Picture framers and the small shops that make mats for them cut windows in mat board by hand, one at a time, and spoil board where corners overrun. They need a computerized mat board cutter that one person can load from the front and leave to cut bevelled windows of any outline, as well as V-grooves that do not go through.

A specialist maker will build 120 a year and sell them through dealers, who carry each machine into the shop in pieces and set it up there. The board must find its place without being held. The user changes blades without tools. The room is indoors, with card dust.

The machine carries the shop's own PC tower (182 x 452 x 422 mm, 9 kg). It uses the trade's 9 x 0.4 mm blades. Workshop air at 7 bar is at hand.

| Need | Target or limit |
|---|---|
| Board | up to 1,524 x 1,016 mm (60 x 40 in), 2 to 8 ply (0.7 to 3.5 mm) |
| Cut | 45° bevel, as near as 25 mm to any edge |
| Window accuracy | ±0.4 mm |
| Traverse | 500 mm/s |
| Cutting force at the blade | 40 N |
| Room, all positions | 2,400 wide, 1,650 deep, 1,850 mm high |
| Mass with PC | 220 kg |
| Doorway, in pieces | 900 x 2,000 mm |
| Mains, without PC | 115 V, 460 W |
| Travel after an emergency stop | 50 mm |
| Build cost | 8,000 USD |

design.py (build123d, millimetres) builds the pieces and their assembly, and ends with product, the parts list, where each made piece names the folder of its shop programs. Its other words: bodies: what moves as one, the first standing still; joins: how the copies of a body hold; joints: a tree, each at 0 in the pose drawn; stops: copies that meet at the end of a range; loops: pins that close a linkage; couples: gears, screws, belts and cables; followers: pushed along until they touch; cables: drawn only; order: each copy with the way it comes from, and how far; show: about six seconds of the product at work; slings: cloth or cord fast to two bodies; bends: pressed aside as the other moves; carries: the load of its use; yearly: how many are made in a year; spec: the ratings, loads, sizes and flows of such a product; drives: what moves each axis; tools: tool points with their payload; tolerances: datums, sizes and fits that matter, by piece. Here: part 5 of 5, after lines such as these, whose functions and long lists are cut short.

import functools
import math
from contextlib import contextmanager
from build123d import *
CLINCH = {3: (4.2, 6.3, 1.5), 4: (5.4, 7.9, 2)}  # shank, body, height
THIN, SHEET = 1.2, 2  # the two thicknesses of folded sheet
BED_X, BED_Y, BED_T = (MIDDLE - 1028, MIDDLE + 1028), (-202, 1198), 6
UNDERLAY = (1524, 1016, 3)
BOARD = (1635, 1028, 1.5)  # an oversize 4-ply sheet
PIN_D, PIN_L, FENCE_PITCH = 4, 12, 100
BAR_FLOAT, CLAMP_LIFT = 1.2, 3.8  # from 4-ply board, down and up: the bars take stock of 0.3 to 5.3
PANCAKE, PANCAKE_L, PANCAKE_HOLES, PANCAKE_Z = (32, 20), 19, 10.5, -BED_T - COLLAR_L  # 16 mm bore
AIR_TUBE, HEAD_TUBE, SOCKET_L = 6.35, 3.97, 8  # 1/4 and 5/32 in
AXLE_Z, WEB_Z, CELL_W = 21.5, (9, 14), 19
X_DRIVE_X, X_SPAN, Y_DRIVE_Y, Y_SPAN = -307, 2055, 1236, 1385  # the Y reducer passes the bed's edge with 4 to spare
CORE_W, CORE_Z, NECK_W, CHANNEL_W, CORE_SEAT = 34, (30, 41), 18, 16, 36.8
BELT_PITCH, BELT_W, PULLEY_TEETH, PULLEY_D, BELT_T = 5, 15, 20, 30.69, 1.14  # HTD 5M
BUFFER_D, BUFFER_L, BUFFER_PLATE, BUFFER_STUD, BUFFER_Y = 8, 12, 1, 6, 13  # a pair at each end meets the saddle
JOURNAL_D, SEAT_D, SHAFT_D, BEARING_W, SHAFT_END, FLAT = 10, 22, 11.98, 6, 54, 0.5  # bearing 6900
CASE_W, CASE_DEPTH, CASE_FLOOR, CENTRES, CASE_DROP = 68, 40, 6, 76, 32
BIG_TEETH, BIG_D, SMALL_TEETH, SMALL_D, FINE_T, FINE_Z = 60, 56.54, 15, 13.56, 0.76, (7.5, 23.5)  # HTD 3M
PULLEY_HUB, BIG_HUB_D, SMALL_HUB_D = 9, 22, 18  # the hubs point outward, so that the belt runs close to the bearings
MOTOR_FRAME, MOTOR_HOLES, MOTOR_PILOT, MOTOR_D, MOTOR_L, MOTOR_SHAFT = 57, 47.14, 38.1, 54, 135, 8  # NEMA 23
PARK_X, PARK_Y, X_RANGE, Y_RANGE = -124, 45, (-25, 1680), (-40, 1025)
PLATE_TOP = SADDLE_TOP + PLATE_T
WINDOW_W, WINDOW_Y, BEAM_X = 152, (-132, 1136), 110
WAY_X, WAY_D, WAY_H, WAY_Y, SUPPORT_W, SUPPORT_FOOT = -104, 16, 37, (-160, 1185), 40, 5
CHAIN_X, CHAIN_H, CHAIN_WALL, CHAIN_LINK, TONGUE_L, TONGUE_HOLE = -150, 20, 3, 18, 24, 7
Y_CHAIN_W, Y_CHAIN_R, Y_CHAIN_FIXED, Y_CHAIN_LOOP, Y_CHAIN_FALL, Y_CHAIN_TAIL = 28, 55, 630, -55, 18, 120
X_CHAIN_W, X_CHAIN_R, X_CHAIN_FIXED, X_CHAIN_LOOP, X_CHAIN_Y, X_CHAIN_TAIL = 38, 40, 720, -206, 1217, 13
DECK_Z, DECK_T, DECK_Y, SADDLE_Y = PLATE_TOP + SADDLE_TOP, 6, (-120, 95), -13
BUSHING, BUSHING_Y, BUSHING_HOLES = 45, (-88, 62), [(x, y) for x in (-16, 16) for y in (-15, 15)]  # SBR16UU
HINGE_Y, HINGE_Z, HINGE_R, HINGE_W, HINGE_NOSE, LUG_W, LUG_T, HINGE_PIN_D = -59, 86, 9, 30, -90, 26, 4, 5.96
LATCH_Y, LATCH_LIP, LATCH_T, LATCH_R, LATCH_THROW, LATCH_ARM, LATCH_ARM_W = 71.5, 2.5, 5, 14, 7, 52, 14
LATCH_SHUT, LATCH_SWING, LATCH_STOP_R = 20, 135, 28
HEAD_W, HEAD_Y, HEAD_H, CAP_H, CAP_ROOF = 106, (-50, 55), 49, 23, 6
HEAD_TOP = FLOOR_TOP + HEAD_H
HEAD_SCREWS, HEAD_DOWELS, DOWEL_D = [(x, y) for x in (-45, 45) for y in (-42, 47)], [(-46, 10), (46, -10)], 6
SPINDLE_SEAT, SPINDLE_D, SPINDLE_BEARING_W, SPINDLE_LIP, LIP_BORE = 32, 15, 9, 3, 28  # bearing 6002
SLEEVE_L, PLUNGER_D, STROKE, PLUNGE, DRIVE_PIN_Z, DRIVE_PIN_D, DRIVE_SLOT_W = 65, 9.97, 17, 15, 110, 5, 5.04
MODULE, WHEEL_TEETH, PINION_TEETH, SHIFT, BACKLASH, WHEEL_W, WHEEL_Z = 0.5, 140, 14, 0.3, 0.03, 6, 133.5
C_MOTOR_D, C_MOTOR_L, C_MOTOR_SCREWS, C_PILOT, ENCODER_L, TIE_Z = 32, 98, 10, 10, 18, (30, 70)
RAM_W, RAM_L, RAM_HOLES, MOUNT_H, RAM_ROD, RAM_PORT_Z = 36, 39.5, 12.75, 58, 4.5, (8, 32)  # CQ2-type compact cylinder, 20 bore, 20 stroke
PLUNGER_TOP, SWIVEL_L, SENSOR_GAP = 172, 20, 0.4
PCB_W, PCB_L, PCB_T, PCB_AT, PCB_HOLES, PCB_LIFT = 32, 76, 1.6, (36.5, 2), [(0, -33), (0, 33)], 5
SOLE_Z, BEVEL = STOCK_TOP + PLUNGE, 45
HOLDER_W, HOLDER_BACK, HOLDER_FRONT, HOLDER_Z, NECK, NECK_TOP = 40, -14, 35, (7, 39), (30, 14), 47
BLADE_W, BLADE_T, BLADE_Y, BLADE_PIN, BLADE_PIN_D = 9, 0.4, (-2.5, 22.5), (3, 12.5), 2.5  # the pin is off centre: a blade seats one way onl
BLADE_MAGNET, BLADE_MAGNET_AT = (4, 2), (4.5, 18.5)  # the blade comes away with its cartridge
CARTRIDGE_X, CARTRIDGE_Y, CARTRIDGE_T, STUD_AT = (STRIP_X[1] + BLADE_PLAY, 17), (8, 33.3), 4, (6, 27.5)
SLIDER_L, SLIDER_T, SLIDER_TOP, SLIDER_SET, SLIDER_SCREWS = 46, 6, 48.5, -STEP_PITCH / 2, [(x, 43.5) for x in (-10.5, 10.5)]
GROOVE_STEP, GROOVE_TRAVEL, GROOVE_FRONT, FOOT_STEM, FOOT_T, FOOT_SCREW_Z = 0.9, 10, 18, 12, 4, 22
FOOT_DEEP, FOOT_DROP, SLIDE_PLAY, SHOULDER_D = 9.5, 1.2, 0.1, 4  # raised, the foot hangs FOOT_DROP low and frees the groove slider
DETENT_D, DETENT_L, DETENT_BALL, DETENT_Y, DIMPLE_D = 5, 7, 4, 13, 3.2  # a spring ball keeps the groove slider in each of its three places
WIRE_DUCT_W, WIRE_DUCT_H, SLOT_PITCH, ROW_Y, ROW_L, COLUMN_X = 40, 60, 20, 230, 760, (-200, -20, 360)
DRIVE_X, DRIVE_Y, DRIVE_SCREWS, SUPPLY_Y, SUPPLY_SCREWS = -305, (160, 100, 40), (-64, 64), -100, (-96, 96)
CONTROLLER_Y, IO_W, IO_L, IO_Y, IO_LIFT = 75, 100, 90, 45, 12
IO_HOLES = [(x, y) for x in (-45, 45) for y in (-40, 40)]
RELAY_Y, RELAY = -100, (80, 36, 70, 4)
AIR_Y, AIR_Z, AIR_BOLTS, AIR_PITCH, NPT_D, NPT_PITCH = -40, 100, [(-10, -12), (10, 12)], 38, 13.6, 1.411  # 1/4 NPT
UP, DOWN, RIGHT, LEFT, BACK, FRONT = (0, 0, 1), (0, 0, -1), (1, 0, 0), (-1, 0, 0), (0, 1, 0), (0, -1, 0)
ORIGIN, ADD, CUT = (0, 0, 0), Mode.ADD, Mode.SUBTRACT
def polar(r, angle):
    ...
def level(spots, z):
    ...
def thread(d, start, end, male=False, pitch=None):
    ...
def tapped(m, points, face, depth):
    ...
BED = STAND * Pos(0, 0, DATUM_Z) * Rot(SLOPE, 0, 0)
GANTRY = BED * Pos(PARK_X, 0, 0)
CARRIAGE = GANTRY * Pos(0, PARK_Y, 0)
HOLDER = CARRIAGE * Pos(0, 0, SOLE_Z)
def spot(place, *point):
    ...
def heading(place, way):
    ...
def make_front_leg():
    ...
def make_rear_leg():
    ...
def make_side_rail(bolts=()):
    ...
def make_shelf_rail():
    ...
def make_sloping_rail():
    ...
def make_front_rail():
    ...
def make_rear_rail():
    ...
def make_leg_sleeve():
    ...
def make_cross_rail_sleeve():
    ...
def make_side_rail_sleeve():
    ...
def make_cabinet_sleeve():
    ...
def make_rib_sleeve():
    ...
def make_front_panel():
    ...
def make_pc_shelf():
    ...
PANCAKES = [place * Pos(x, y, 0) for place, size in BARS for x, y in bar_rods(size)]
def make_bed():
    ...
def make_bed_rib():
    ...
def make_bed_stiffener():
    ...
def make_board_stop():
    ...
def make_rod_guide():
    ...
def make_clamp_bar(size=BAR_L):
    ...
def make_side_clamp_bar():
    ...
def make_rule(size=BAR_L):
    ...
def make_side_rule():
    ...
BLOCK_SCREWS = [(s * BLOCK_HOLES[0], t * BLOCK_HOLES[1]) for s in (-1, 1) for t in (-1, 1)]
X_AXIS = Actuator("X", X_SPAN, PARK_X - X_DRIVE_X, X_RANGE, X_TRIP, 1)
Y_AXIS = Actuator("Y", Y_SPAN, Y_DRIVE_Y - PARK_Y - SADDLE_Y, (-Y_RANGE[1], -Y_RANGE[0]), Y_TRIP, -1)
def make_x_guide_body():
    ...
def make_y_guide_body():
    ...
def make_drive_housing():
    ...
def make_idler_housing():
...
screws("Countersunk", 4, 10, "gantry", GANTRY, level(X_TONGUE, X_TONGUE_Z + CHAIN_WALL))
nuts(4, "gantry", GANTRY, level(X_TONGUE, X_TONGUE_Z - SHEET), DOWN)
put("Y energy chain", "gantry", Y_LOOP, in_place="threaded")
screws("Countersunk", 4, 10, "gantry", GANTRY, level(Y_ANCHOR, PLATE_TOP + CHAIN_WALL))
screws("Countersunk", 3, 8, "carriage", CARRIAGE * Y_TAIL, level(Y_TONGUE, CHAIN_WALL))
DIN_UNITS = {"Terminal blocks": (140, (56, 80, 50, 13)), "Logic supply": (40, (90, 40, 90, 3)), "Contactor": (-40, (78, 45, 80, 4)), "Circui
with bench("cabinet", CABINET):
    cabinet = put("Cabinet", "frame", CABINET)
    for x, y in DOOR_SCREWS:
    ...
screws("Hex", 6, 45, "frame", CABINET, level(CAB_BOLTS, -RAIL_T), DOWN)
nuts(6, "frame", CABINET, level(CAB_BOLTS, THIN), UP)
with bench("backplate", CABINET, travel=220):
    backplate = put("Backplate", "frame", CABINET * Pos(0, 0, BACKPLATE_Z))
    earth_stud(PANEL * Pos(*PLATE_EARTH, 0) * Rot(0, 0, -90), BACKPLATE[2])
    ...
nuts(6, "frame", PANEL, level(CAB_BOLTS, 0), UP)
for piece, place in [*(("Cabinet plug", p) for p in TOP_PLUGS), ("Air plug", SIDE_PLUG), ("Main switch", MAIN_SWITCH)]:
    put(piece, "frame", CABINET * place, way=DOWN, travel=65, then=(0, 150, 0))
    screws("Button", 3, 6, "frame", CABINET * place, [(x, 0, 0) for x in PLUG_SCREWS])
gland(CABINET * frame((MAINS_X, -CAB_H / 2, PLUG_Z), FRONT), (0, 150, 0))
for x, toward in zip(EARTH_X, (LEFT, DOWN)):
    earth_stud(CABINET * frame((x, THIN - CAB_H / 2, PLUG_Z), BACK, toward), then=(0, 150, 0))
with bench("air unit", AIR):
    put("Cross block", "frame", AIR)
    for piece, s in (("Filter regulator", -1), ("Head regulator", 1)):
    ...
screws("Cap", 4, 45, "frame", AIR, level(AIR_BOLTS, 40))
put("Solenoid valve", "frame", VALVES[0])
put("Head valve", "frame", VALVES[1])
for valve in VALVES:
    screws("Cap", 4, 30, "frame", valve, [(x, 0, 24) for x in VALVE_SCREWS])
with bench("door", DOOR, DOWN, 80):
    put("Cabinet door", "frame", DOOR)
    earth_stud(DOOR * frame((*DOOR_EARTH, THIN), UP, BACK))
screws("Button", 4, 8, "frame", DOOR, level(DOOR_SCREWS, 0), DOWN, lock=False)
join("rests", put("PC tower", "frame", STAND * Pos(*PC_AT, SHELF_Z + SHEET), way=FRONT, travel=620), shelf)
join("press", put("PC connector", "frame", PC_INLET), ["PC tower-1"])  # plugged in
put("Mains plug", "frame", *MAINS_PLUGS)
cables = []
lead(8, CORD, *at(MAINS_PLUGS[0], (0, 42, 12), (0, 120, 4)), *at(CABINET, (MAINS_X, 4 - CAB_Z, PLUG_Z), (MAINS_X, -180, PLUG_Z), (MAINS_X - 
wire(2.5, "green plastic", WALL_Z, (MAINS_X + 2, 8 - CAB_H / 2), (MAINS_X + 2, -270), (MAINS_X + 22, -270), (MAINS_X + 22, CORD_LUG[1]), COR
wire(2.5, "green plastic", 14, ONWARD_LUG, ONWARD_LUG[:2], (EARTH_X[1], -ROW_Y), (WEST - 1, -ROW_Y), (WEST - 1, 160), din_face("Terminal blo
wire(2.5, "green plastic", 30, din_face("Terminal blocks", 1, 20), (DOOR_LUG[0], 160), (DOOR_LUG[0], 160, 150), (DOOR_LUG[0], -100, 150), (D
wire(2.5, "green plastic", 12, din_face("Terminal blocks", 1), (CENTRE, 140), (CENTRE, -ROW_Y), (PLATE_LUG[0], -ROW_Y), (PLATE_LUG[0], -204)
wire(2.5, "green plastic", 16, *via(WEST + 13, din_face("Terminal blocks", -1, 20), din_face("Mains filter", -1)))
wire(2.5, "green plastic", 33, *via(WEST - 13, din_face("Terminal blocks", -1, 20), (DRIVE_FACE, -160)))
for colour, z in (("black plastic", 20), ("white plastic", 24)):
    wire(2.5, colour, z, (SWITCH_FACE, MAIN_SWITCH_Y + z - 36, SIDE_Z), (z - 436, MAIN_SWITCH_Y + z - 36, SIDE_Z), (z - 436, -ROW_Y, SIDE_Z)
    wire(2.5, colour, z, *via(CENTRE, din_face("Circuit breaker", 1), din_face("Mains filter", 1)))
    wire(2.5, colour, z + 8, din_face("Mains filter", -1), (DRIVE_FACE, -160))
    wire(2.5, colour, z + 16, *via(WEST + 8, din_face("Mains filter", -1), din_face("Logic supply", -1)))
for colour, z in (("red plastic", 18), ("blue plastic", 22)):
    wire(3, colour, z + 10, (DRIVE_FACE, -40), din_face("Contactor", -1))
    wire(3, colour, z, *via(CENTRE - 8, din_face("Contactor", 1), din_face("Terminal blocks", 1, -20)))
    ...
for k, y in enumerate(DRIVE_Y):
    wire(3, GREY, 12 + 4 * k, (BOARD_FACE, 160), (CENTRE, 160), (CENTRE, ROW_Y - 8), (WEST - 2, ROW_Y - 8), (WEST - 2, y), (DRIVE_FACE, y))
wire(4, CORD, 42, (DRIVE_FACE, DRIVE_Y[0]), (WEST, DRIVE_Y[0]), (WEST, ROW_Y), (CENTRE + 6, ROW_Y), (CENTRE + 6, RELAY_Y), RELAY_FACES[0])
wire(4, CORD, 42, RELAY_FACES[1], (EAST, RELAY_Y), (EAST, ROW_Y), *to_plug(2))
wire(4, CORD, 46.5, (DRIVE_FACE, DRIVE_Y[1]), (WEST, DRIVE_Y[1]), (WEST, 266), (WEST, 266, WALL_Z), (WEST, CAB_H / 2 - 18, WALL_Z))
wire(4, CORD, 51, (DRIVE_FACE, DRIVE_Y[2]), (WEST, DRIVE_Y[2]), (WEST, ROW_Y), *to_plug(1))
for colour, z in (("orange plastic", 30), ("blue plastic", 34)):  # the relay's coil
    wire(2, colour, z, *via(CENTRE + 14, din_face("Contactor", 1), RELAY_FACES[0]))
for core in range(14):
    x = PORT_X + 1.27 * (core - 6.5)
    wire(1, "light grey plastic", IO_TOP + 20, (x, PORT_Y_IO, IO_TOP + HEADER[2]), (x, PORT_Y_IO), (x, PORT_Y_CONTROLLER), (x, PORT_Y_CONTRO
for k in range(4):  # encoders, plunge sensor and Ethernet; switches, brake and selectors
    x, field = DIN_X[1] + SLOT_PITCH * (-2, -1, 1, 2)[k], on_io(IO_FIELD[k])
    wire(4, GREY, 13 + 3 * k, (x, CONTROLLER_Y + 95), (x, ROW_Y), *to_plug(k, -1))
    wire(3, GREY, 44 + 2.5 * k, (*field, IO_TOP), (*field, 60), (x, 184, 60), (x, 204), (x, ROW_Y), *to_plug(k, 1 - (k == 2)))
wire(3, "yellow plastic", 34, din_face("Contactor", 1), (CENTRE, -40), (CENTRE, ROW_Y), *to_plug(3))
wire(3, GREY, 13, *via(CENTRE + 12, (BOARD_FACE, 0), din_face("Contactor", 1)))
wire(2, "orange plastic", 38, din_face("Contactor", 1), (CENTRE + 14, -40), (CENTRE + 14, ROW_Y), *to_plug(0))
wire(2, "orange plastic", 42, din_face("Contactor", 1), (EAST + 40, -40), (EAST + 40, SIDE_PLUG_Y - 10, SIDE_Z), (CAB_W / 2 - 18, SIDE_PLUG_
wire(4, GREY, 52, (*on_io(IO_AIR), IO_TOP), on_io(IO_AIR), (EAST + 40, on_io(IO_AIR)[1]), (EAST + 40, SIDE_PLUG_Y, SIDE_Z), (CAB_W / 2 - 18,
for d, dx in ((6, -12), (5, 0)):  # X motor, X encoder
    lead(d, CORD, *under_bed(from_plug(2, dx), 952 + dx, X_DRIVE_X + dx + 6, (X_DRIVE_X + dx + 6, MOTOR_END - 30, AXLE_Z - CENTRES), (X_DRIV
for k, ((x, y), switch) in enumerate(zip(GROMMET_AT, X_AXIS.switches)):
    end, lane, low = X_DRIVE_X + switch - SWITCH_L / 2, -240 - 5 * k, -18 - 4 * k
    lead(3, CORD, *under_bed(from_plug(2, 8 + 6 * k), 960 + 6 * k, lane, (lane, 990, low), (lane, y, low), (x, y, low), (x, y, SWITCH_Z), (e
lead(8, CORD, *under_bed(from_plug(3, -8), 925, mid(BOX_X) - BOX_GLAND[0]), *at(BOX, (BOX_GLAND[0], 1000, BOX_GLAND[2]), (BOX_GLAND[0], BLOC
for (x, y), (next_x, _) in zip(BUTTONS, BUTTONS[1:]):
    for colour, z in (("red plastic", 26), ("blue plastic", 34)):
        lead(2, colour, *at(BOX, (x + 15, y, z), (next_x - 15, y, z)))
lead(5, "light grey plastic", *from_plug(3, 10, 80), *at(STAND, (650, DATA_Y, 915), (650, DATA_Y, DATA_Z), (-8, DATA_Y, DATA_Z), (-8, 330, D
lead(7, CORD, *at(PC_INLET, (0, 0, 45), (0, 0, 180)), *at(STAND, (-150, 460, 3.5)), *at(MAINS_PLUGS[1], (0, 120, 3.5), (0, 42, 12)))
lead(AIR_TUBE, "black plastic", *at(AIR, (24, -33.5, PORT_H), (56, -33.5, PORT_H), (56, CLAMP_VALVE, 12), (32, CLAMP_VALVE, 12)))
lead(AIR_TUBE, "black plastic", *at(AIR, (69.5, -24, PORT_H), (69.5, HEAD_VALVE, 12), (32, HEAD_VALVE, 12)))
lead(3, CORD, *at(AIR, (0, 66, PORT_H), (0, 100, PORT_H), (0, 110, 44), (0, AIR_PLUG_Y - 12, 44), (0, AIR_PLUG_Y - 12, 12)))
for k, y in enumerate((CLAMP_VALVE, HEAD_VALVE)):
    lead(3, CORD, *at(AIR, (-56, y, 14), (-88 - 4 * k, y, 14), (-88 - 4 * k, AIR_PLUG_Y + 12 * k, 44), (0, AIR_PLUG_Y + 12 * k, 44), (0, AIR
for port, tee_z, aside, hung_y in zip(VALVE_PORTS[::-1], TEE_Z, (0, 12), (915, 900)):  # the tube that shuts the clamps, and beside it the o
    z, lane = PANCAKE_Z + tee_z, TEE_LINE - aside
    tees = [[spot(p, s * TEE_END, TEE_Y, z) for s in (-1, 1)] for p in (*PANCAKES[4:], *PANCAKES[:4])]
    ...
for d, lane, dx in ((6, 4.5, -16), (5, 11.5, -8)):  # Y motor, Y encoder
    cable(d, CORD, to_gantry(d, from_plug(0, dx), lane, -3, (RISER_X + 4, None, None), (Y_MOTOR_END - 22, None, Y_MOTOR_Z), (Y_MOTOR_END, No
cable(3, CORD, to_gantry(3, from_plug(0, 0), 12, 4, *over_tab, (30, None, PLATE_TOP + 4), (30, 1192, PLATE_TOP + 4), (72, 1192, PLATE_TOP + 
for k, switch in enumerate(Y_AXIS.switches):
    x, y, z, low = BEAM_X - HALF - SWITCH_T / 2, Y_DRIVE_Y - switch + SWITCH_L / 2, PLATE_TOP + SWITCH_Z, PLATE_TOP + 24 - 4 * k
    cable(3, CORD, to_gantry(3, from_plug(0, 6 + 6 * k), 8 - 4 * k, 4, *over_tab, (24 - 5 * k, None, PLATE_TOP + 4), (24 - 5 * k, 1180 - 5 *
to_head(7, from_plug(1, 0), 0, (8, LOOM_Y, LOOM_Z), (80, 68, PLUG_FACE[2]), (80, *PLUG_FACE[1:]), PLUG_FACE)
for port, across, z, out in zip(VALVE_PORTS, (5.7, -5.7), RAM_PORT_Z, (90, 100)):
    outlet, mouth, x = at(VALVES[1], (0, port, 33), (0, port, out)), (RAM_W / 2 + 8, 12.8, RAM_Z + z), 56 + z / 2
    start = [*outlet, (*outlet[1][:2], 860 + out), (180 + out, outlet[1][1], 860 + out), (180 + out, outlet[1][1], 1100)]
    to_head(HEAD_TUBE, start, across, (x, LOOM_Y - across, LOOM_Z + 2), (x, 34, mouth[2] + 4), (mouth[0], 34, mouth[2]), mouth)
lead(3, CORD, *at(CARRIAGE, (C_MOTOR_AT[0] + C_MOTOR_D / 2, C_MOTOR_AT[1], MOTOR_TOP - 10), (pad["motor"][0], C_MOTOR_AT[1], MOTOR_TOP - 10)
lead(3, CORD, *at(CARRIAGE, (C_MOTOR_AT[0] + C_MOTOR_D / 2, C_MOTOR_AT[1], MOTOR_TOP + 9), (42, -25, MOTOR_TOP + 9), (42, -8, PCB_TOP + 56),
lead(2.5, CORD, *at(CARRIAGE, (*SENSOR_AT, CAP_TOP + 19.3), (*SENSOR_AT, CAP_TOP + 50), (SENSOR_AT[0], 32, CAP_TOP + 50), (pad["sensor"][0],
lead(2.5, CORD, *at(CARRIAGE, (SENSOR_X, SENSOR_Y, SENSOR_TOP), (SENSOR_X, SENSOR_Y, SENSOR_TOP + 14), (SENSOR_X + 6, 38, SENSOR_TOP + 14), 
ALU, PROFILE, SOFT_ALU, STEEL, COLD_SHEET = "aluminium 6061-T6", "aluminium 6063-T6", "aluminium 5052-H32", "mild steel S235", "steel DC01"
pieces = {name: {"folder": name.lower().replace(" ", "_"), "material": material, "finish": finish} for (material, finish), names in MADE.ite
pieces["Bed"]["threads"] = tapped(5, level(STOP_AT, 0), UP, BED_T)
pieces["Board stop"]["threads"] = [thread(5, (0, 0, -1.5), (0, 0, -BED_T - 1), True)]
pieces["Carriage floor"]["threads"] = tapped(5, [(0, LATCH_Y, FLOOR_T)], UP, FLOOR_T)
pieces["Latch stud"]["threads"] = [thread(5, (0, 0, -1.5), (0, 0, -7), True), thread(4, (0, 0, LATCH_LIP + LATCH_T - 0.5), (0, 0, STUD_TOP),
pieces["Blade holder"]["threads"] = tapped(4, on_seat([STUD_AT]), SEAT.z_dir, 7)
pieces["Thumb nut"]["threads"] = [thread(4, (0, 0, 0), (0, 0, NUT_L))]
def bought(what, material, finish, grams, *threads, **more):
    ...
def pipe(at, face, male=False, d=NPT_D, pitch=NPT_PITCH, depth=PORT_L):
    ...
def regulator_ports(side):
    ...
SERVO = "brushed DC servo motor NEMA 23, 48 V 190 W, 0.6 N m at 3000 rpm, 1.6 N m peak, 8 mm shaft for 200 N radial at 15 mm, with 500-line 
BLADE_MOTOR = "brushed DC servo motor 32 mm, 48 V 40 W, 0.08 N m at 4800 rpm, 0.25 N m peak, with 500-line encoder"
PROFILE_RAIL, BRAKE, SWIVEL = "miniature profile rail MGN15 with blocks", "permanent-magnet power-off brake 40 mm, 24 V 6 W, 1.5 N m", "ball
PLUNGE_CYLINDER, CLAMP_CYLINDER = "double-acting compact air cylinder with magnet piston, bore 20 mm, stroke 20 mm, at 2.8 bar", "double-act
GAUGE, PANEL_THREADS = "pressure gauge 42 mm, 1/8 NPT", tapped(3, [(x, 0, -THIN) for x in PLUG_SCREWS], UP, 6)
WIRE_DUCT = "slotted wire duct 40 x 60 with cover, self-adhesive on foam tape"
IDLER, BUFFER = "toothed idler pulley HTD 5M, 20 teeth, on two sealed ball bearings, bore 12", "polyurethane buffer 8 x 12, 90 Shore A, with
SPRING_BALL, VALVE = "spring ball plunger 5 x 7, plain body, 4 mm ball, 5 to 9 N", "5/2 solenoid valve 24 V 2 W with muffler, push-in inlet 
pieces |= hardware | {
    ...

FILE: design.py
    **{f"Clinch nut M{m}": {"bought": f"CLINCH M{m}"} for m in CLINCH},
    "Shoulder screw, thread lock": bought("shoulder screw 4 x 4, M3 x 6", "stainless steel 303", "stainless steel", 1.5, thread(3, (0, 0, -FOOT_T), (0, 0, -FOOT_T - 6), True)),
    "Loom clip": bought("stand-off cable clip for a 16 mm bundle, M4 stud", "PA6", "black plastic", 3, thread(4, ORIGIN, (0, 0, -7), True)),
    "Cable hanger": bought("self-adhesive cable bundle holder", "PA6", "black plastic", 10),
    "Blanking plug": bought("push-in blanking plug for 1/4 in tube", "PBT-GF30", "red plastic", 1),
    "PC connector": bought("IEC 60320 C13 connector, moulded on its cord with a strain relief", "PVC", "black plastic", 30),
    "Cable gland": {"bought": "GLAND M16", "finish": "black plastic"},
    "Gland nut": bought("gland lock nut M16x1.5", "PA6", "black plastic", 1, thread(16, ORIGIN, (0, 0, 5), pitch=1.5)),
    "Wave washer": bought("wave spring washer 15 x 20, 40 N at 0.5 mm", "spring steel", "blackened steel", 0.4),
    "Short spacer": bought("nylon spacer M3 x 5", "PA6", "white plastic", 0.1),
    "Long spacer": bought("nylon spacer M3 x 12", "PA6", "white plastic", 0.3),
    "Tube foot": bought("ribbed insert for 40 x 40 tube", "HDPE", "black plastic", 11),
    "Rubber buffer": bought(BUFFER, "TPU", "black rubber", 0.7),
    "Buffer core": bought(BUFFER, STEEL, "zinc steel", 0.7, thread(3, ORIGIN, (0, 0, -BUFFER_STUD), True)),
    "Idler wheel": bought(IDLER, ALU, "aluminium", 16),
    "Idler hub": bought(IDLER, "bearing steel 100Cr6", "steel", 16),
    "Guide shaft": bought("hardened and ground linear shaft 16 h6, tapped M4 every 150", "hardened shaft steel", "chrome", 2120, *tapped(4, [(x, 0, -WAY_D / 2) for x in WAY_SCREWS], DOWN, 8)),
    "Underlay": bought("rigid expanded PVC sheet, 60 x 40 in, 3 mm", "PVC", "black plastic", 2600),
    "Mat board": bought("4-ply mat board", "card", "#fdfdfd paint", 1900, prop=True),
    "PC tower": bought("PC midi tower 115 V 200 W", COLD_SHEET, "#d3d0bf paint", 9000),
    "X profile rail": bought(PROFILE_RAIL, "bearing steel 100Cr6", "steel", 1950),
    "Y profile rail": bought(PROFILE_RAIL, "bearing steel 100Cr6", "steel", 1300),
    "Rail block": bought(PROFILE_RAIL, "bearing steel 100Cr6", "steel", 59, *tapped(3, level(BLOCK_SCREWS, CORE_Z[0]), UP, 4)),
    "Open ball bushing": bought("open linear ball bushing block SBR16UU", ALU, "aluminium", 150, *tapped(5, level(BUSHING_HOLES, DECK_Z - PLATE_TOP - WAY_H), UP, 12)),
    "Belt pulley": bought("timing pulley HTD 5M, 20 teeth, bore 12", ALU, "aluminium", 26, thread(4, (PULLEY_D / 2 - 2, 0, 0), (6, 0, 0))),
    "Reducer pulley": bought("timing pulley HTD 3M, 60 teeth, bore 10", ALU, "aluminium", 108, thread(4, (BIG_HUB_D / 2, 0, BIG_SET_Z), (JOURNAL_D / 2, 0, BIG_SET_Z))),
    "Motor pulley": bought("timing pulley HTD 3M, 15 teeth, bore 8", "steel C45", "steel", 25, thread(4, (SMALL_HUB_D / 2, 0, BIG_SET_Z), (MOTOR_SHAFT / 2, 0, BIG_SET_Z))),
    "X belt": bought("open steel-corded timing belt HTD 5M, 15 wide, 4200 long", "TPU", "black rubber", 290),
    "Y belt": bought("open steel-corded timing belt HTD 5M, 15 wide, 2860 long", "TPU", "black rubber", 195),
    "Reducer belt": bought("timing belt HTD 3M, 15 wide, 270 long", "rubber CR", "black rubber", 11),
    "X sealing band": bought("magnetic sealing band 36 x 0.15, cut and punched to length", "stainless spring steel 301", "stainless steel", 90, flexible=True),
    "Y sealing band": bought("magnetic sealing band 36 x 0.15, cut and punched to length", "stainless spring steel 301", "stainless steel", 61, flexible=True),
    "Servo stator": bought(SERVO, STEEL, "black paint", 1150),
    "Servo rotor": bought(SERVO, "steel C45", "steel", 390),
    "Brake coil": bought(BRAKE, STEEL, "#b8ab7c zinc steel", 150),
    "Brake hub": bought(BRAKE, "steel C45", "steel", 45, thread(4, (0, 9.6, BRAKE_SET_Z), (0, 5, BRAKE_SET_Z))),
    "Shaft coupling": bought("rigid clamp coupling 10 to 16 mm with its screws, 15 N m", ALU, "aluminium", 48),
    "Limit switch": bought("magnetic home and limit switch 24 V", "PA6", "black plastic", 8),
    "X energy chain": bought("energy chain 32 x 14, bend radius 40, with end brackets", "PA6-GF30", "black plastic", 380),
    "Y energy chain": bought("energy chain 22 x 14, bend radius 55, with end brackets", "PA6-GF30", "#26282a plastic", 280),
    "Blade motor stator": bought(BLADE_MOTOR, STEEL, "#a9a78e zinc steel", 260, *tapped(3, [(s * C_MOTOR_SCREWS, 0, 0) for s in (-1, 1)], DOWN, 6)),
    "Blade motor rotor": bought(BLADE_MOTOR, "steel C45", "steel", 80),
    "Blade encoder": bought(BLADE_MOTOR, "PBT-GF30", "#e8dcb4 plastic", 18),
    "Plunge cylinder": bought(PLUNGE_CYLINDER, ALU, "aluminium", 90, *tapped(5, [(RAM_W / 2, 0, z) for z in RAM_PORT_Z], RIGHT, 5)),
    "Plunge piston": bought(PLUNGE_CYLINDER, "stainless steel 304", "chrome", 28, *tapped(5, [(0, 0, -RAM_ROD)], DOWN, 8)),
    "Swivel socket": bought(SWIVEL, "stainless steel 303", "stainless steel", 23, *tapped(6, [ORIGIN], DOWN, 12)),
    "Swivel stud": bought(SWIVEL, "stainless steel 303", "stainless steel", 9, thread(5, (0, 0, SWIVEL_TOP), (0, 0, SWIVEL_TOP + 6), True)),
    "Flow control": bought("one-way flow control elbow M5, 5/32 in tube", "PBT-GF30", "nickel", 7, thread(5, ORIGIN, (0, 0, -4), True)),
    "Head elbow": bought("push-in elbow M5, 5/32 in tube", "PBT-GF30", "nickel", 4, thread(5, ORIGIN, (0, 0, -4), True)),
    "Home sensor": bought("inductive home switch M5x0.5, 24 V, 1.5 mm range, with lock nut", "stainless steel 303", "stainless steel", 6, thread(5, ORIGIN, (0, 0, -CAP_ROOF), True, 0.5)),
    "Plunge sensor": bought("magnetic position sensor for a cylinder's groove, 24 V, 0 to 10 V over 25 mm", "PA6", "black plastic", 6, thread(2, Vector(SENSOR_SCREW) + Vector(BACK), Vector(SENSOR_SCREW) + Vector(FRONT) * 4, pitch=0.4)),
    "Terminal plug": bought("plug-in terminal block 3.5 mm, 11 ways, 8 A, with header", "PA6 V0", "#9fcf9a plastic", 12),
    "Blade": bought("mat cutter blade 0.4 x 9, hardened and ground", "tool steel O1", "steel", 0.6),
    "Ball thumb screw": bought("ball-head thumb screw M3x8, 9 mm ball on a stem", "stainless steel 303", "chrome", 5.7, thread(3, ORIGIN, (0, 0, -BALL_SCREW_L), True)),
    "Clamp cylinder": bought(CLAMP_CYLINDER, ALU, "aluminium", 42),
    "Clamp piston": bought(CLAMP_CYLINDER, "stainless steel 304", "chrome", 16, *tapped(4, [(0, 0, BAR_FLOAT - PANCAKE_Z)], UP, 10)),
    "Cross block": bought("air cross block 1/4 NPT", "zinc", "black paint", 130, *[pipe(*port) for port in CROSS_PORTS]),
    "Filter regulator": bought("miniature filter-regulator 1/4 NPT, set to 80 psi", "zinc", "black paint", 190, *regulator_ports(-1), pipe((0, -19, PORT_H), FRONT, False, BOWL_THREAD, 1.5, 6)),
    "Head regulator": bought("miniature regulator 1/4 NPT, set to 40 psi", "zinc", "black paint", 150, *regulator_ports(1)),
    "Filter bowl": bought("filter bowl with drain", "PC", "clear", 25, thread(BOWL_THREAD, ORIGIN, (0, 0, 7), True, 1.5)),
    "Gauge": bought(GAUGE, "ABS", "black plastic", 45, pipe(ORIGIN, UP, True, GAUGE_THREAD, 0.941, 7)),
    "Gauge dial": bought(GAUGE, ALU, "white paint", 2),
    "Pressure switch": bought("pressure switch 1/4 NPT, 24 V, opens under 65 psi, closes at 72", "brass C360", "brass", 85, pipe(ORIGIN, UP, True)),
    "Air inlet": bought("sleeve shut-off valve 1/4 NPT with elbow and quick coupling", "brass C360", "brass", 210, pipe(ORIGIN, UP, True)),
    "Supply elbow": bought("push-in elbow 1/4 NPT, 1/4 in tube", "PBT-GF30", "black plastic", 18, pipe(ORIGIN, UP, True)),
    "Solenoid valve": bought(VALVE + ", outlets for 1/4 in tube", ALU, "aluminium", 120),
    "Head valve": bought(VALVE + ", outlets for 5/32 in tube", ALU, "aluminium", 120),
    "Emergency stop button": bought("emergency stop mushroom button 22 mm, twist to reset", "PC", "#e2545c plastic", 35, thread(BARREL[0], ORIGIN, (0, 0, -14), True, BARREL[1])),
    "Stop disc": bought("emergency stop legend disc 60 mm", "PC", "#e2c81e plastic", 12),
    "Selector switch": bought("selector switch 22 mm, two positions", "PC", "black plastic", 20, thread(BARREL[0], ORIGIN, (0, 0, -14), True, BARREL[1])),
    "Selector bezel": bought("bezel ring for 22 mm controls", "zinc", "chrome", 18),
    "Contact block": bought("contact block 24 V 6 A with M22 collar", "PA6 V0", "dark grey plastic", 30, thread(BARREL[0], (0, 0, -THIN), (0, 0, -THIN - 16), pitch=BARREL[1])),
    "Cabinet plug": bought("keyed feed-through plug 3.5 mm, 24 ways, 8 A", "PA6 V0", "#4fae62 plastic", 38, *PANEL_THREADS),
    "Air plug": bought("keyed feed-through plug, 6 ways, 5 A", "PA6 V0", "white plastic", 16, *PANEL_THREADS),
    "Main switch": bought("two-pole main switch 250 V 10 A", "PA6 V0", "light grey plastic", 25, *PANEL_THREADS),
    "DIN rail": bought("DIN rail 35 x 7.5, 400 long", "galvanised steel DX51D", "zinc steel", 125),
    "Terminal blocks": bought("row of 13 DIN terminal blocks 4 mm2, three for earth", "PA6 V0", "light grey plastic", 130),
    "Logic supply": bought("DIN power supply 115 V to 24 V 2.5 A 60 W", "PC V0", "dark grey plastic", 330),
    "Contactor": bought("contactor 3 x 12 A with holding contact, coil 24 V 3 W with diode", "PA6 V0", "light grey plastic", 360),
    "Braking relay": bought("DIN motor braking relay, two change-over contacts 10 A, coil 24 V 0.5 W with diode, with 2 ohm 10 W resistor", "PA6 V0", "light grey plastic", 110),
    "Circuit breaker": bought("two-pole circuit breaker (fuse) 250 V 6 A", "PA6 V0", "white plastic", 220),
    "Mains filter": bought("DIN mains filter 250 V 6 A", STEEL, "zinc steel", 200),
    "Motion controller": bought("four-axis Ethernet motion controller 24 V 8 W with analogue input, on a DIN carrier", "FR4", "#1f7a4a plastic", 420, *tapped(3, [(x, IO_Y + y, CONTROLLER_TOP) for x, y in IO_HOLES], UP, 8)),
    "Servo drive": bought("brushed servo drive 20 to 80 V, 6 A, 12 A peak", ALU, "black paint", 280),
    "Motor supply": bought("power supply 115 V to 48 V 8.3 A 400 W", SOFT_ALU, "aluminium", 950),
    "Long wire duct": bought(WIRE_DUCT, "PVC", "#dfe2ea plastic", 330),
    "Short wire duct": bought(WIRE_DUCT, "PVC", "#dfe2ea plastic", 180),
    "Mains plug": bought("mains plug NEMA 5-15 with earth, 115 V 15 A", "PVC", "black plastic", 45),
}

def copies(piece, shape):
    return [place * shape for place in places[piece]]


if __name__ == "__main__":
    assembly = Compound(children=[
        *copies("Front leg", make_front_leg()),  # Front leg
        *copies("Weld nut M8", make_nut(8)),  # Weld nut M8
        *copies("Shelf rail", make_shelf_rail()),  # Shelf rail
        *copies("Side rail", make_side_rail()),  # Side rail
        *copies("Rear leg", make_rear_leg()),  # Rear leg
        *copies("Sloping rail", make_sloping_rail()),  # Sloping rail
        *copies("Tube foot", make_tube_foot()),  # Tube foot
        *copies("Leg sleeve", make_leg_sleeve()),  # Leg sleeve
        *copies("Side rail sleeve", make_side_rail_sleeve()),  # Side rail sleeve
        *copies("Front rail", make_front_rail()),  # Front rail
        *copies("Cross rail sleeve", make_cross_rail_sleeve()),  # Cross rail sleeve
        *copies("Rear rail", make_rear_rail()),  # Rear rail
        *copies("Cabinet sleeve", make_cabinet_sleeve()),  # Cabinet sleeve
        *copies("Front panel", make_front_panel()),  # Front panel
        *copies("PC shelf", make_pc_shelf()),  # PC shelf
        *copies("Bed rib", make_bed_rib()),  # Bed rib
        *copies("Rib sleeve", make_rib_sleeve()),  # Rib sleeve
        *copies("Bed", make_bed()),  # Bed
        *copies("Fence pin", make_ring(0, PIN_D, PIN_L)),  # Fence pin
        *copies("Rod guide", make_rod_guide()),  # Rod guide
        *copies("Clamp cylinder", make_clamp_cylinder()),  # Clamp cylinder
        *copies("Clamp piston", make_clamp_piston()),  # Clamp piston
        *copies("Blanking plug", make_blanking_plug()),  # Blanking plug
        *copies("Board stop", make_board_stop()),  # Board stop
        *copies("Grommet", make_grommet()),  # Grommet
        *copies("Bed stiffener", make_bed_stiffener()),  # Bed stiffener
        *copies("Cable hanger", make_cable_hanger()),  # Cable hanger
        *copies("Chain tray", make_chain_tray()),  # Chain tray
        *copies("Stop box", make_stop_box()),  # Stop box
        *copies("Stop box plate", make_stop_box_plate()),  # Stop box plate
        *copies("X guide body", make_x_guide_body()),  # X guide body
        *copies("X magnet strip", magnet_strip(X_AXIS)),  # X magnet strip
        *copies("Rail block", make_rail_block()),  # Rail block
        *copies("X profile rail", profile_rail(X_AXIS)),  # X profile rail
        *copies("Belt clamp", make_belt_clamp()),  # Belt clamp
        *copies("Saddle", make_saddle()),  # Saddle
        *copies("Magnet", make_bar_magnet()),  # Magnet
        *copies("Band guide", make_band_guide()),  # Band guide
        *copies("Buffer bracket", make_buffer_bracket()),  # Buffer bracket
        *copies("Rubber buffer", make_rubber_buffer()),  # Rubber buffer
        *copies("Buffer core", make_buffer_core()),  # Buffer core
        *copies("Drive housing", make_drive_housing()),  # Drive housing
        *copies("Belt pulley", make_belt_pulley()),  # Belt pulley
        *copies("Drive shaft", make_drive_shaft()),  # Drive shaft
        *copies("Bearing 6900-2RS inner ring", make_race(JOURNAL_D, 13.8, BEARING_W)),  # Bearing 6900-2RS inner ring
        *copies("Bearing 6900-2RS outer ring", make_race(14.4, SEAT_D, BEARING_W)),  # Bearing 6900-2RS outer ring
        *copies("Reducer case", make_reducer_case()),  # Reducer case
        *copies("Bearing cover", make_bearing_cover()),  # Bearing cover
        *copies("Idler housing", make_idler_housing()),  # Idler housing
        *copies("Idler wheel", make_idler_wheel()),  # Idler wheel
        *copies("Idler hub", make_idler_hub()),  # Idler hub
        *copies("Idler axle", make_idler_axle()),  # Idler axle
        *copies("Reducer pulley", make_big_pulley()),  # Reducer pulley
        *copies("Servo stator", make_servo_stator()),  # Servo stator
        *copies("Servo rotor", make_servo_rotor()),  # Servo rotor
        *copies("Motor pulley", make_motor_pulley()),  # Motor pulley
        *copies("Reducer belt", make_belt(BIG_D, SMALL_D, CENTRES, FINE_T)),  # Reducer belt
        *copies("Reducer lid", make_reducer_lid()),  # Reducer lid
        *copies("X belt", make_belt(PULLEY_D, PULLEY_D, X_SPAN, BELT_T)),  # X belt
        *copies("X sealing band", sealing_band(X_AXIS)),  # X sealing band
        *copies("End cap", make_end_cap()),  # End cap
        *copies("Limit switch", make_limit_switch()),  # Limit switch
        *copies("Toe clamp", make_toe_clamp()),  # Toe clamp
        *copies("Shaft coupling", make_coupling()),  # Shaft coupling
        *copies("Cross shaft", make_cross_shaft()),  # Cross shaft
        *copies("Stub shaft", make_stub_shaft()),  # Stub shaft
        *copies("Shaft hood", make_shaft_hood()),  # Shaft hood
        *copies("Selector bezel", make_ring(22.3, 30, 9)),  # Selector bezel
        *copies("Selector switch", make_selector()),  # Selector switch
        *copies("Contact block", make_contact_block()),  # Contact block
        *copies("Stop disc", make_stop_disc()),  # Stop disc
        *copies("Emergency stop button", make_stop_button()),  # Emergency stop button
        *copies("Cable gland", make_gland()),  # Cable gland
        *copies("Gland nut", make_nut(16, 20, 5)),  # Gland nut
        *copies("Stop box lid", make_stop_box_lid()),  # Stop box lid
        *copies("Underlay", make_sheet(UNDERLAY)),  # Underlay
        *copies("Mat board", make_sheet(BOARD)),  # Mat board
        *copies("Clamp bar", make_clamp_bar()),  # Clamp bar
        *copies("Rule", make_rule()),  # Rule
        *copies("Side clamp bar", make_side_clamp_bar()),  # Side clamp bar
        *copies("Side rule", make_side_rule()),  # Side rule
        *copies("Gantry plate", make_gantry_plate()),  # Gantry plate
        *copies("Chain guard", make_chain_guard()),  # Chain guard
        *copies("Chain hanger", make_chain_hanger()),  # Chain hanger
        *copies("Shaft support", make_shaft_support()),  # Shaft support
        *copies("Guide shaft", make_guide_shaft()),  # Guide shaft
        *copies("Y guide body", make_y_guide_body()),  # Y guide body
        *copies("Y magnet strip", magnet_strip(Y_AXIS)),  # Y magnet strip
        *copies("Y profile rail", profile_rail(Y_AXIS)),  # Y profile rail
        *copies("Brake coil", make_brake_coil()),  # Brake coil
        *copies("Brake hub", make_brake_hub()),  # Brake hub
        *copies("Y belt", make_belt(PULLEY_D, PULLEY_D, Y_SPAN, BELT_T)),  # Y belt
        *copies("Y sealing band", sealing_band(Y_AXIS)),  # Y sealing band
        *copies("Short toe clamp", make_short_toe_clamp()),  # Short toe clamp
        *copies("Cable duct", make_cable_duct()),  # Cable duct
        *copies("Open ball bushing", make_open_bushing()),  # Open ball bushing
        *copies("Carriage floor", make_carriage_floor()),  # Carriage floor
        *copies("Carriage web", make_carriage_web()),  # Carriage web
        *copies("Left deck", make_left_deck()),  # Left deck
        *copies("Right deck", make_right_deck()),  # Right deck
        *copies("Latch stud", make_latch_stud()),  # Latch stud
        *copies("Chain ramp", make_chain_ramp()),  # Chain ramp
        *copies("Clinch nut M3", make_clinch_nut(3)),  # Clinch nut M3
        *copies("Head body", make_head_body()),  # Head body
        *copies("Bearing 6002-2RS inner ring", make_race(SPINDLE_D, 20.4, SPINDLE_BEARING_W)),  # Bearing 6002-2RS inner ring
        *copies("Bearing 6002-2RS outer ring", make_race(21, SPINDLE_SEAT, SPINDLE_BEARING_W)),  # Bearing 6002-2RS outer ring
        *copies("Bearing spacer", make_bearing_spacer()),  # Bearing spacer
        *copies("Bearing retainer", make_bearing_retainer()),  # Bearing retainer
        *copies("Plunger", make_plunger()),  # Plunger
        *copies("Holder disc", make_holder_disc()),  # Holder disc
        *copies("Blade holder", make_blade_holder()),  # Blade holder
        *copies("Guide strip", make_guide_strip()),  # Guide strip
        *copies("Depth slider", make_depth_slider()),  # Depth slider
        *copies("Blade", make_blade()),  # Blade
        *copies("Blade cartridge", make_blade_cartridge()),  # Blade cartridge
        *copies("Blade pin", make_ring(0, BLADE_PIN_D, CARTRIDGE_T)),  # Blade pin
        *copies("Blade magnet", make_ring(0, *BLADE_MAGNET)),  # Blade magnet
        *copies("Thumb nut", make_thumb_nut()),  # Thumb nut
        *copies("Foot", make_foot()),  # Foot
        *copies("Shoulder screw, thread lock", make_shoulder_screw()),  # Shoulder screw, thread lock
        *copies("Groove slider", make_groove_slider()),  # Groove slider
        *copies("Detent case", make_detent_case()),  # Detent case
        *copies("Detent ball", make_detent_ball()),  # Detent ball
        *copies("Ball thumb screw", make_ball_screw()),  # Ball thumb screw
        *copies("Spindle sleeve", make_spindle_sleeve()),  # Spindle sleeve
        *copies("Drive pin", make_ring(0, DRIVE_PIN_D, 14)),  # Drive pin
        *copies("Wave washer", make_ring(SPINDLE_D + 0.2, 20, HUB_Z - HEAD_TOP)),  # Wave washer
        *copies("Spindle gear", make_spindle_gear()),  # Spindle gear
        *copies("Swivel socket", make_swivel_socket()),  # Swivel socket
        *copies("Swivel stud", make_swivel_stud()),  # Swivel stud
        *copies("Dowel", make_ring(0, DOWEL_D, 12)),  # Dowel
        *copies("Gear cover", make_gear_cover()),  # Gear cover
        *copies("Cylinder mount", make_cylinder_mount()),  # Cylinder mount
        *copies("Blade motor stator", make_blade_motor_stator()),  # Blade motor stator
        *copies("Blade motor rotor", make_blade_motor_rotor()),  # Blade motor rotor
        *copies("Blade encoder", make_blade_encoder()),  # Blade encoder
        *copies("Pinion", make_pinion()),  # Pinion
        *copies("Cable tie", make_cable_tie()),  # Cable tie
        *copies("Loom clip", make_loom_clip()),  # Loom clip
        *copies("Home sensor", make_home_sensor()),  # Home sensor
        *copies("Short spacer", make_ring(3.2, 6, PCB_LIFT)),  # Short spacer
        *copies("Head board", make_head_board()),  # Head board
        *copies("Terminal plug", make_terminal_plug()),  # Terminal plug
        *copies("Plunge cylinder", make_plunge_cylinder()),  # Plunge cylinder
        *copies("Plunge piston", make_plunge_piston()),  # Plunge piston
        *copies("Plunge sensor", make_plunge_sensor()),  # Plunge sensor
        *copies("Flow control", make_push_fitting(5, 4, 8, 8)),  # Flow control
        *copies("Head elbow", make_push_fitting(5, 4, 8)),  # Head elbow
        *copies("Hinge block", make_hinge_block()),  # Hinge block
        *copies("Hinge pin", make_hinge_pin()),  # Hinge pin
        *copies("Hinge washer", make_ring(6.4, 12, 0.5)),  # Hinge washer
        *copies("Hinge lug", make_hinge_lug()),  # Hinge lug
        *copies("Latch", make_latch()),  # Latch
        *copies("X energy chain", energy_chain(X_CHAIN_W, *X_CHAIN, TONGUE_L, 4)),  # X energy chain
        *copies("Y energy chain", energy_chain(Y_CHAIN_W, *Y_CHAIN, TONGUE_L / 2, 3)),  # Y energy chain
        *copies("Cabinet", make_cabinet()),  # Cabinet
        *copies("Corner angle", make_corner_angle()),  # Corner angle
        *copies("Side lip", make_side_lip()),  # Side lip
        *copies("Clinch nut M4", make_clinch_nut(4)),  # Clinch nut M4
        *copies("Backplate", make_backplate()),  # Backplate
        *copies("DIN rail", make_din_rail()),  # DIN rail
        *copies("Mains filter", make_din_unit(*DIN_UNITS["Mains filter"][1])),  # Mains filter
        *copies("Circuit breaker", make_din_unit(*DIN_UNITS["Circuit breaker"][1])),  # Circuit breaker
        *copies("Contactor", make_din_unit(*DIN_UNITS["Contactor"][1])),  # Contactor
        *copies("Logic supply", make_din_unit(*DIN_UNITS["Logic supply"][1])),  # Logic supply
        *copies("Terminal blocks", make_din_unit(*DIN_UNITS["Terminal blocks"][1])),  # Terminal blocks
        *copies("Motion controller", make_controller()),  # Motion controller
        *copies("Braking relay", make_din_unit(*RELAY)),  # Braking relay
        *copies("Long spacer", make_ring(3.2, 6, IO_LIFT)),  # Long spacer
        *copies("IO board", make_io_board()),  # IO board
        *copies("Servo drive", make_plate_unit(115, 25, 76, [(x, 0) for x in DRIVE_SCREWS])),  # Servo drive
        *copies("Motor supply", make_plate_unit(115, 180, 50, [(0, y) for y in SUPPLY_SCREWS])),  # Motor supply
        *copies("Long wire duct", make_wire_duct(ROW_L)),  # Long wire duct
        *copies("Short wire duct", make_wire_duct(2 * ROW_Y - WIRE_DUCT_W - 1)),  # Short wire duct
        *copies("Cabinet plug", make_panel_unit(30)),  # Cabinet plug
        *copies("Air plug", make_panel_unit(12)),  # Air plug
        *copies("Main switch", make_panel_unit(6)),  # Main switch
        *copies("Earth stud", make_screw("Hex", 5, 16)),  # Earth stud
        *copies("Toothed lock washer", make_ring(5.3, 10, 0.6)),  # Toothed lock washer
        *copies("Earth lug", make_earth_lug()),  # Earth lug
        *copies("Cross block", make_cross_block()),  # Cross block
        *copies("Filter regulator", make_regulator(-1)),  # Filter regulator
        *copies("Gauge", make_gauge()),  # Gauge
        *copies("Gauge dial", make_gauge_dial()),  # Gauge dial
        *copies("Head regulator", make_regulator(1)),  # Head regulator
        *copies("Filter bowl", make_filter_bowl()),  # Filter bowl
        *copies("Air inlet", make_air_inlet()),  # Air inlet
        *copies("Pressure switch", make_pressure_switch()),  # Pressure switch
        *copies("Supply elbow", make_push_fitting(NPT_D, PORT_L, 15)),  # Supply elbow
        *copies("Solenoid valve", make_solenoid_valve(AIR_TUBE)),  # Solenoid valve
        *copies("Head valve", make_solenoid_valve(HEAD_TUBE)),  # Head valve
        *copies("Cabinet door", make_cabinet_door()),  # Cabinet door
        *copies("PC tower", make_pc_tower()),  # PC tower
        *copies("PC connector", make_pc_connector()),  # PC connector
        *copies("Mains plug", make_mains_plug()),  # Mains plug
        *copies("Set screw M2x4", make_screw("Set", 2, 4)),  # Set screw M2x4
        *copies("Button screw M3x8", make_screw("Button", 3, 8)),  # Button screw M3x8
        *copies("Button screw M4x8", make_screw("Button", 4, 8)),  # Button screw M4x8
        *copies("Button screw M3x6, thread lock", make_screw("Button", 3, 6)),  # Button screw M3x6, thread lock
        *copies("Button screw M3x8, thread lock", make_screw("Button", 3, 8)),  # Button screw M3x8, thread lock
        *copies("Button screw M3x10, thread lock", make_screw("Button", 3, 10)),  # Button screw M3x10, thread lock
        *copies("Button screw M3x12, thread lock", make_screw("Button", 3, 12)),  # Button screw M3x12, thread lock
        *copies("Button screw M3x20, thread lock", make_screw("Button", 3, 20)),  # Button screw M3x20, thread lock
        *copies("Button screw M4x6, thread lock", make_screw("Button", 4, 6)),  # Button screw M4x6, thread lock
        *copies("Button screw M4x8, thread lock", make_screw("Button", 4, 8)),  # Button screw M4x8, thread lock
        *copies("Button screw M4x10, thread lock", make_screw("Button", 4, 10)),  # Button screw M4x10, thread lock
        *copies("Button screw M4x12, thread lock", make_screw("Button", 4, 12)),  # Button screw M4x12, thread lock
        *copies("Button screw M4x30, thread lock", make_screw("Button", 4, 30)),  # Button screw M4x30, thread lock
        *copies("Button screw M5x16, thread lock", make_screw("Button", 5, 16)),  # Button screw M5x16, thread lock
        *copies("Button screw M5x20, thread lock", make_screw("Button", 5, 20)),  # Button screw M5x20, thread lock
        *copies("Cap screw M3x10, thread lock", make_screw("Cap", 3, 10)),  # Cap screw M3x10, thread lock
        *copies("Cap screw M3x12, thread lock", make_screw("Cap", 3, 12)),  # Cap screw M3x12, thread lock
        *copies("Cap screw M3x30, thread lock", make_screw("Cap", 3, 30)),  # Cap screw M3x30, thread lock
        *copies("Cap screw M3x40, thread lock", make_screw("Cap", 3, 40)),  # Cap screw M3x40, thread lock
        *copies("Cap screw M4x12, thread lock", make_screw("Cap", 4, 12)),  # Cap screw M4x12, thread lock
        *copies("Cap screw M4x25, thread lock", make_screw("Cap", 4, 25)),  # Cap screw M4x25, thread lock
        *copies("Cap screw M4x30, thread lock", make_screw("Cap", 4, 30)),  # Cap screw M4x30, thread lock
        *copies("Cap screw M4x45, thread lock", make_screw("Cap", 4, 45)),  # Cap screw M4x45, thread lock
        *copies("Cap screw M4x50, thread lock", make_screw("Cap", 4, 50)),  # Cap screw M4x50, thread lock
        *copies("Cap screw M5x8, thread lock", make_screw("Cap", 5, 8)),  # Cap screw M5x8, thread lock
        *copies("Cap screw M5x20, thread lock", make_screw("Cap", 5, 20)),  # Cap screw M5x20, thread lock
        *copies("Cap screw M5x50, thread lock", make_screw("Cap", 5, 50)),  # Cap screw M5x50, thread lock
        *copies("Countersunk screw M2.5x8, thread lock", make_screw("Countersunk", 2.5, 8)),  # Countersunk screw M2.5x8, thread lock
        *copies("Countersunk screw M3x8, thread lock", make_screw("Countersunk", 3, 8)),  # Countersunk screw M3x8, thread lock
        *copies("Countersunk screw M3x10, thread lock", make_screw("Countersunk", 3, 10)),  # Countersunk screw M3x10, thread lock
        *copies("Countersunk screw M3x12, thread lock", make_screw("Countersunk", 3, 12)),  # Countersunk screw M3x12, thread lock
        *copies("Countersunk screw M4x10, thread lock", make_screw("Countersunk", 4, 10)),  # Countersunk screw M4x10, thread lock
        *copies("Countersunk screw M4x14, thread lock", make_screw("Countersunk", 4, 14)),  # Countersunk screw M4x14, thread lock
        *copies("Countersunk screw M4x16, thread lock", make_screw("Countersunk", 4, 16)),  # Countersunk screw M4x16, thread lock
        *copies("Countersunk screw M6x35, thread lock", make_screw("Countersunk", 6, 35)),  # Countersunk screw M6x35, thread lock
        *copies("Countersunk screw M6x40, thread lock", make_screw("Countersunk", 6, 40)),  # Countersunk screw M6x40, thread lock
        *copies("Countersunk screw M6x75, thread lock", make_screw("Countersunk", 6, 75)),  # Countersunk screw M6x75, thread lock
        *copies("Hex screw M6x8, thread lock", make_screw("Hex", 6, 8)),  # Hex screw M6x8, thread lock
        *copies("Hex screw M6x45, thread lock", make_screw("Hex", 6, 45)),  # Hex screw M6x45, thread lock
        *copies("Hex screw M6x50, thread lock", make_screw("Hex", 6, 50)),  # Hex screw M6x50, thread lock
        *copies("Hex screw M8x75, thread lock", make_screw("Hex", 8, 75)),  # Hex screw M8x75, thread lock
        *copies("Nut M4", make_nut(4)),  # Nut M4
        *copies("Nut M5", make_nut(5)),  # Nut M5
        *copies("Nut M6", make_nut(6)),  # Nut M6
        *copies("Nut M8", make_nut(8)),  # Nut M8
        *copies("Set screw M4x5, thread lock", make_screw("Set", 4, 5)),  # Set screw M4x5, thread lock
        *copies("Set screw M4x6, thread lock", make_screw("Set", 4, 6)),  # Set screw M4x6, thread lock
        *copies("Set screw M4x16, thread lock", make_screw("Set", 4, 16)),  # Set screw M4x16, thread lock
        *copies("Tapping screw 3.5x9.5", make_tapping_screw(3.5, 9.5)),  # Tapping screw 3.5x9.5
        *copies("Tapping screw 4.8x13", make_tapping_screw(4.8, 13)),  # Tapping screw 4.8x13
    ])


def joint(name, kind, on, moves, place, at, axis, **more):
    return {"name": name, "type": kind, "on": on, "moves": moves, "at": spot(place, *at), "axis": heading(place, axis), **more}


def axles(place, axis, on, motor, driver, idler):
    """The hinges of one actuator: motor, drive shaft and idler."""
    return [joint(name, "hinge", on, name, place, at, BACK) for name, at in ((driver, (0, 0, AXLE_Z)), (motor, (0, 0, AXLE_Z - CENTRES)), (idler, (axis.span, 0, AXLE_Z))) if name]


def located(bores):
    return [{"at": list(at), "size": "H7", "position": 0.02} for at in bores]


def cut(start, end, turn, traverse=0):
    """One side of a window. At a turn of 0 the edge leads toward -x and the tip points to -y, into the window; the blade goes in and out along its bevel."""
    dx, dy = polar(ENTRY / math.tan(math.radians(BEVEL)), turn + 90)
    on, over = (lambda x, y: {"x": x, "y": y, "z": PLUNGE, "foot": FOOT_DROP}), (lambda x, y: {"x": round(x + dx, 1), "y": round(y + dy, 1), "z": PLUNGE - ENTRY, "foot": 0})
    moves = [({**over(*start), "z": 0, "c": turn}, 0.25 + traverse), (over(*start), 0.08), (on(*start), 0.08), (on(*end), 0.8), (over(*end), 0.08), ({"z": 0}, 0.08)]
    return [{"move": move, "seconds": seconds} for move, seconds in moves]


DEGREES_A_MM = 360 / (PULLEY_TEETH * BELT_PITCH)
BELT_FORCE = BIG_TEETH / SMALL_TEETH * 0.9 * 2000 * math.pi / (PULLEY_TEETH * BELT_PITCH)  # N at the saddle for each N m of the motor, at 90%
RATED_NM, PEAK_NM = 0.6, 0.94  # the drives limit the motors to what the reducer belt bears
CORNERS, ENTRY = [(1300, 780), (400, 780), (400, 170), (1300, 170)], 5

product = {
    "name": "Computerized mat board cutter (gantry robot)",
    "yearly": 120,
    "pieces": pieces,
    "bodies": bodies,
    "joins": joins,

    "joints": [
        joint("x", "slide", "frame", "gantry", UPPER, (X_AXIS.saddle, 0, AXLE_Z), RIGHT, range=X_RANGE),
        joint("y", "slide", "gantry", "carriage", CARRIAGE, (BEAM_X, SADDLE_Y, PLATE_TOP + AXLE_Z), BACK, range=Y_RANGE),
        joint("latch", "hinge", "carriage", "latch", LATCH, (0, 0, LATCH_LIP), UP, range=(0, LATCH_SWING), holds_by=latch_nut + latch),
        joint("head tilt", "hinge", "carriage", "head", HINGE, (0, 0, HINGE_Z), RIGHT, range=(0, 90), after={"latch": LATCH_SWING}, holds_by=latch + head),
        joint("c", "hinge", "head", "sleeve", CARRIAGE, (0, 0, DRIVE_PIN_Z), UP),
        joint("z", "slide", "head", "piston", RAM, ORIGIN, DOWN, range=(0, STROKE)),
        joint("plunger", "slide", "sleeve", "blade", CARRIAGE, (0, 0, DRIVE_PIN_Z), DOWN, range=(0, STROKE)),
        joint("cartridge", "slide", "blade", "cartridge", ON_SEAT, (*STUD_AT, 0), FRONT, range=CARTRIDGE_RANGE, after={"depth slider": SLIDER_RANGE[0]}, holds_by=blade_nut + cartridge),
        joint("depth slider", "slide", "blade", "depth slider", ON_SEAT, (*SLIDER_SCREWS[0], 0), RIGHT, range=SLIDER_RANGE, after={"cartridge": CARTRIDGE_RANGE[1]}, holds_by=slider_screws[:1] + depth_slider),
        joint("groove slider", "slide", "blade", "groove slider", HOLDER, (0, 0, NECK_TOP), LEFT, range=(0, GROOVE_TRAVEL), holds_by=detent[1:] + groove_slider),
        joint("detent", "slide", "blade", "detent", DETENT, ORIGIN, DOWN, range=(0, round(DETENT_Z + DETENT_BALL / 2, 2))),
        joint("foot", "slide", "blade", "foot", HOLDER, (0, HOLDER_BACK + FOOT_T / 2, FOOT_SCREW_Z), UP, range=(0, FOOT_DROP), holds_by="load"),
        joint("blade motor", "hinge", "head", "blade motor", C_MOTOR, ORIGIN, UP),
        *axles(UPPER, X_AXIS, "frame", "x motor", "cross shaft", "upper idler"),
        *axles(LOWER, X_AXIS, "frame", None, None, "lower idler"),
        *axles(GANTRY * BEAM, Y_AXIS, "gantry", "y motor", "y shaft", "y idler"),
        *[joint(name, "slide", "frame", name, BED * PANCAKES[2 * k], (0, 0, -BED_T), UP, range=(0, CLAMP_LIFT)) for k, name in enumerate(CLAMPS)],
    ],
    "loops": [{"between": ["blade", "piston"], "at": spot(CARRIAGE, 0, 0, PLUNGER_TOP + SWIVEL_L - 4), "axis": heading(BED, UP)}],  # the swivel
    "stops": stops,
    "followers": [{"joint": "detent", "between": detent[1:] + groove_slider, "toward": -1}],
    "couples": [
        {"follows": "cross shaft", "drive": "x", "ratio": DEGREES_A_MM, "between": upper["pulleys"][:1] + upper["saddle"], "belt": upper["belt"][0]},
        {"follows": "y shaft", "drive": "y", "ratio": -DEGREES_A_MM, "between": beam["pulleys"][:1] + beam["saddle"], "belt": beam["belt"][0]},
        {"follows": "blade motor", "drive": "c", "ratio": -WHEEL_TEETH / PINION_TEETH, "between": pinion + wheel},
        *couples,
    ],
    "drives": [
        {"joint": "x", "by": upper["motor"], "rated": round(RATED_NM * BELT_FORCE), "peak": round(PEAK_NM * BELT_FORCE), "speed": 500},
        {"joint": "y", "by": beam["motor"], "rated": round(RATED_NM * BELT_FORCE), "peak": round(PEAK_NM * BELT_FORCE), "speed": 500, "brake": True},
        {"joint": "c", "by": blade_motor, "rated": 0.7, "peak": 1.5, "speed": 720},
        {"joint": "z", "by": ram, "rated": 80, "peak": 87, "speed": 100},  # pushing; it lifts with 66
        *[{"joint": name, "by": [f"Clamp cylinder-{2 * k + 1}", f"Clamp piston-{2 * k + 1}"], "rated": 150, "peak": 150, "speed": 20} for k, name in enumerate(CLAMPS)],
    ],
    "tools": [{"on": "Blade-1", "at": spot(ON_SEAT, 0, BLADE_Y[0], 0), "payload_kg": 0}],
    "bends": [[found["band"][0], other] for found in (upper, lower, beam) for other in found["saddle"] + found["guides"]],
    "slings": [["X energy chain-1", "frame", "gantry"], ["Y energy chain-1", "gantry", "carriage"]],
    "cables": cables,
    "order": benches[0],
    "show": [
        {"move": dict.fromkeys(CLAMPS, CLAMP_LIFT), "seconds": 0.25},
        {"move": dict.fromkeys(CLAMPS, 0), "seconds": 0.25},
        *cut(CORNERS[0], CORNERS[1], 0, 0.9),
        *cut(CORNERS[1], CORNERS[2], 90),
        *cut(CORNERS[2], CORNERS[3], 180),
        *cut(CORNERS[3], CORNERS[0], 270),
        {"move": {"x": 0, "y": 0, "c": 360}, "seconds": 0.8},
    ],
    "tolerances": {  # they set the distance of the head's gears
        "Head body": {"general": "ISO 2768-mK", "features": located(level([(0, 0), *HEAD_DOWELS], HEAD_H - 3))},
        "Gear cover": {"general": "ISO 2768-mK", "features": located([*level(HEAD_DOWELS, 3), (*C_MOTOR_AT, CAP_H - 3)])},
    },
    "carries": [{"on": ["Bed-1"], "newtons": 60}],
    "spec": {"grams": 169000, "volts": 115, "watts": 460, "loads": [{"on": "Blade holder-1", "newtons": 40, "way": RIGHT}],
             "flows": [{"of": "air", "bar": 7, "in": spot(places["Air inlet"][0], 0, -106, 11), "out": spot(elbow, 0, 20, 11.5), "bore": 4} for elbow in places["Supply elbow"]]},
}
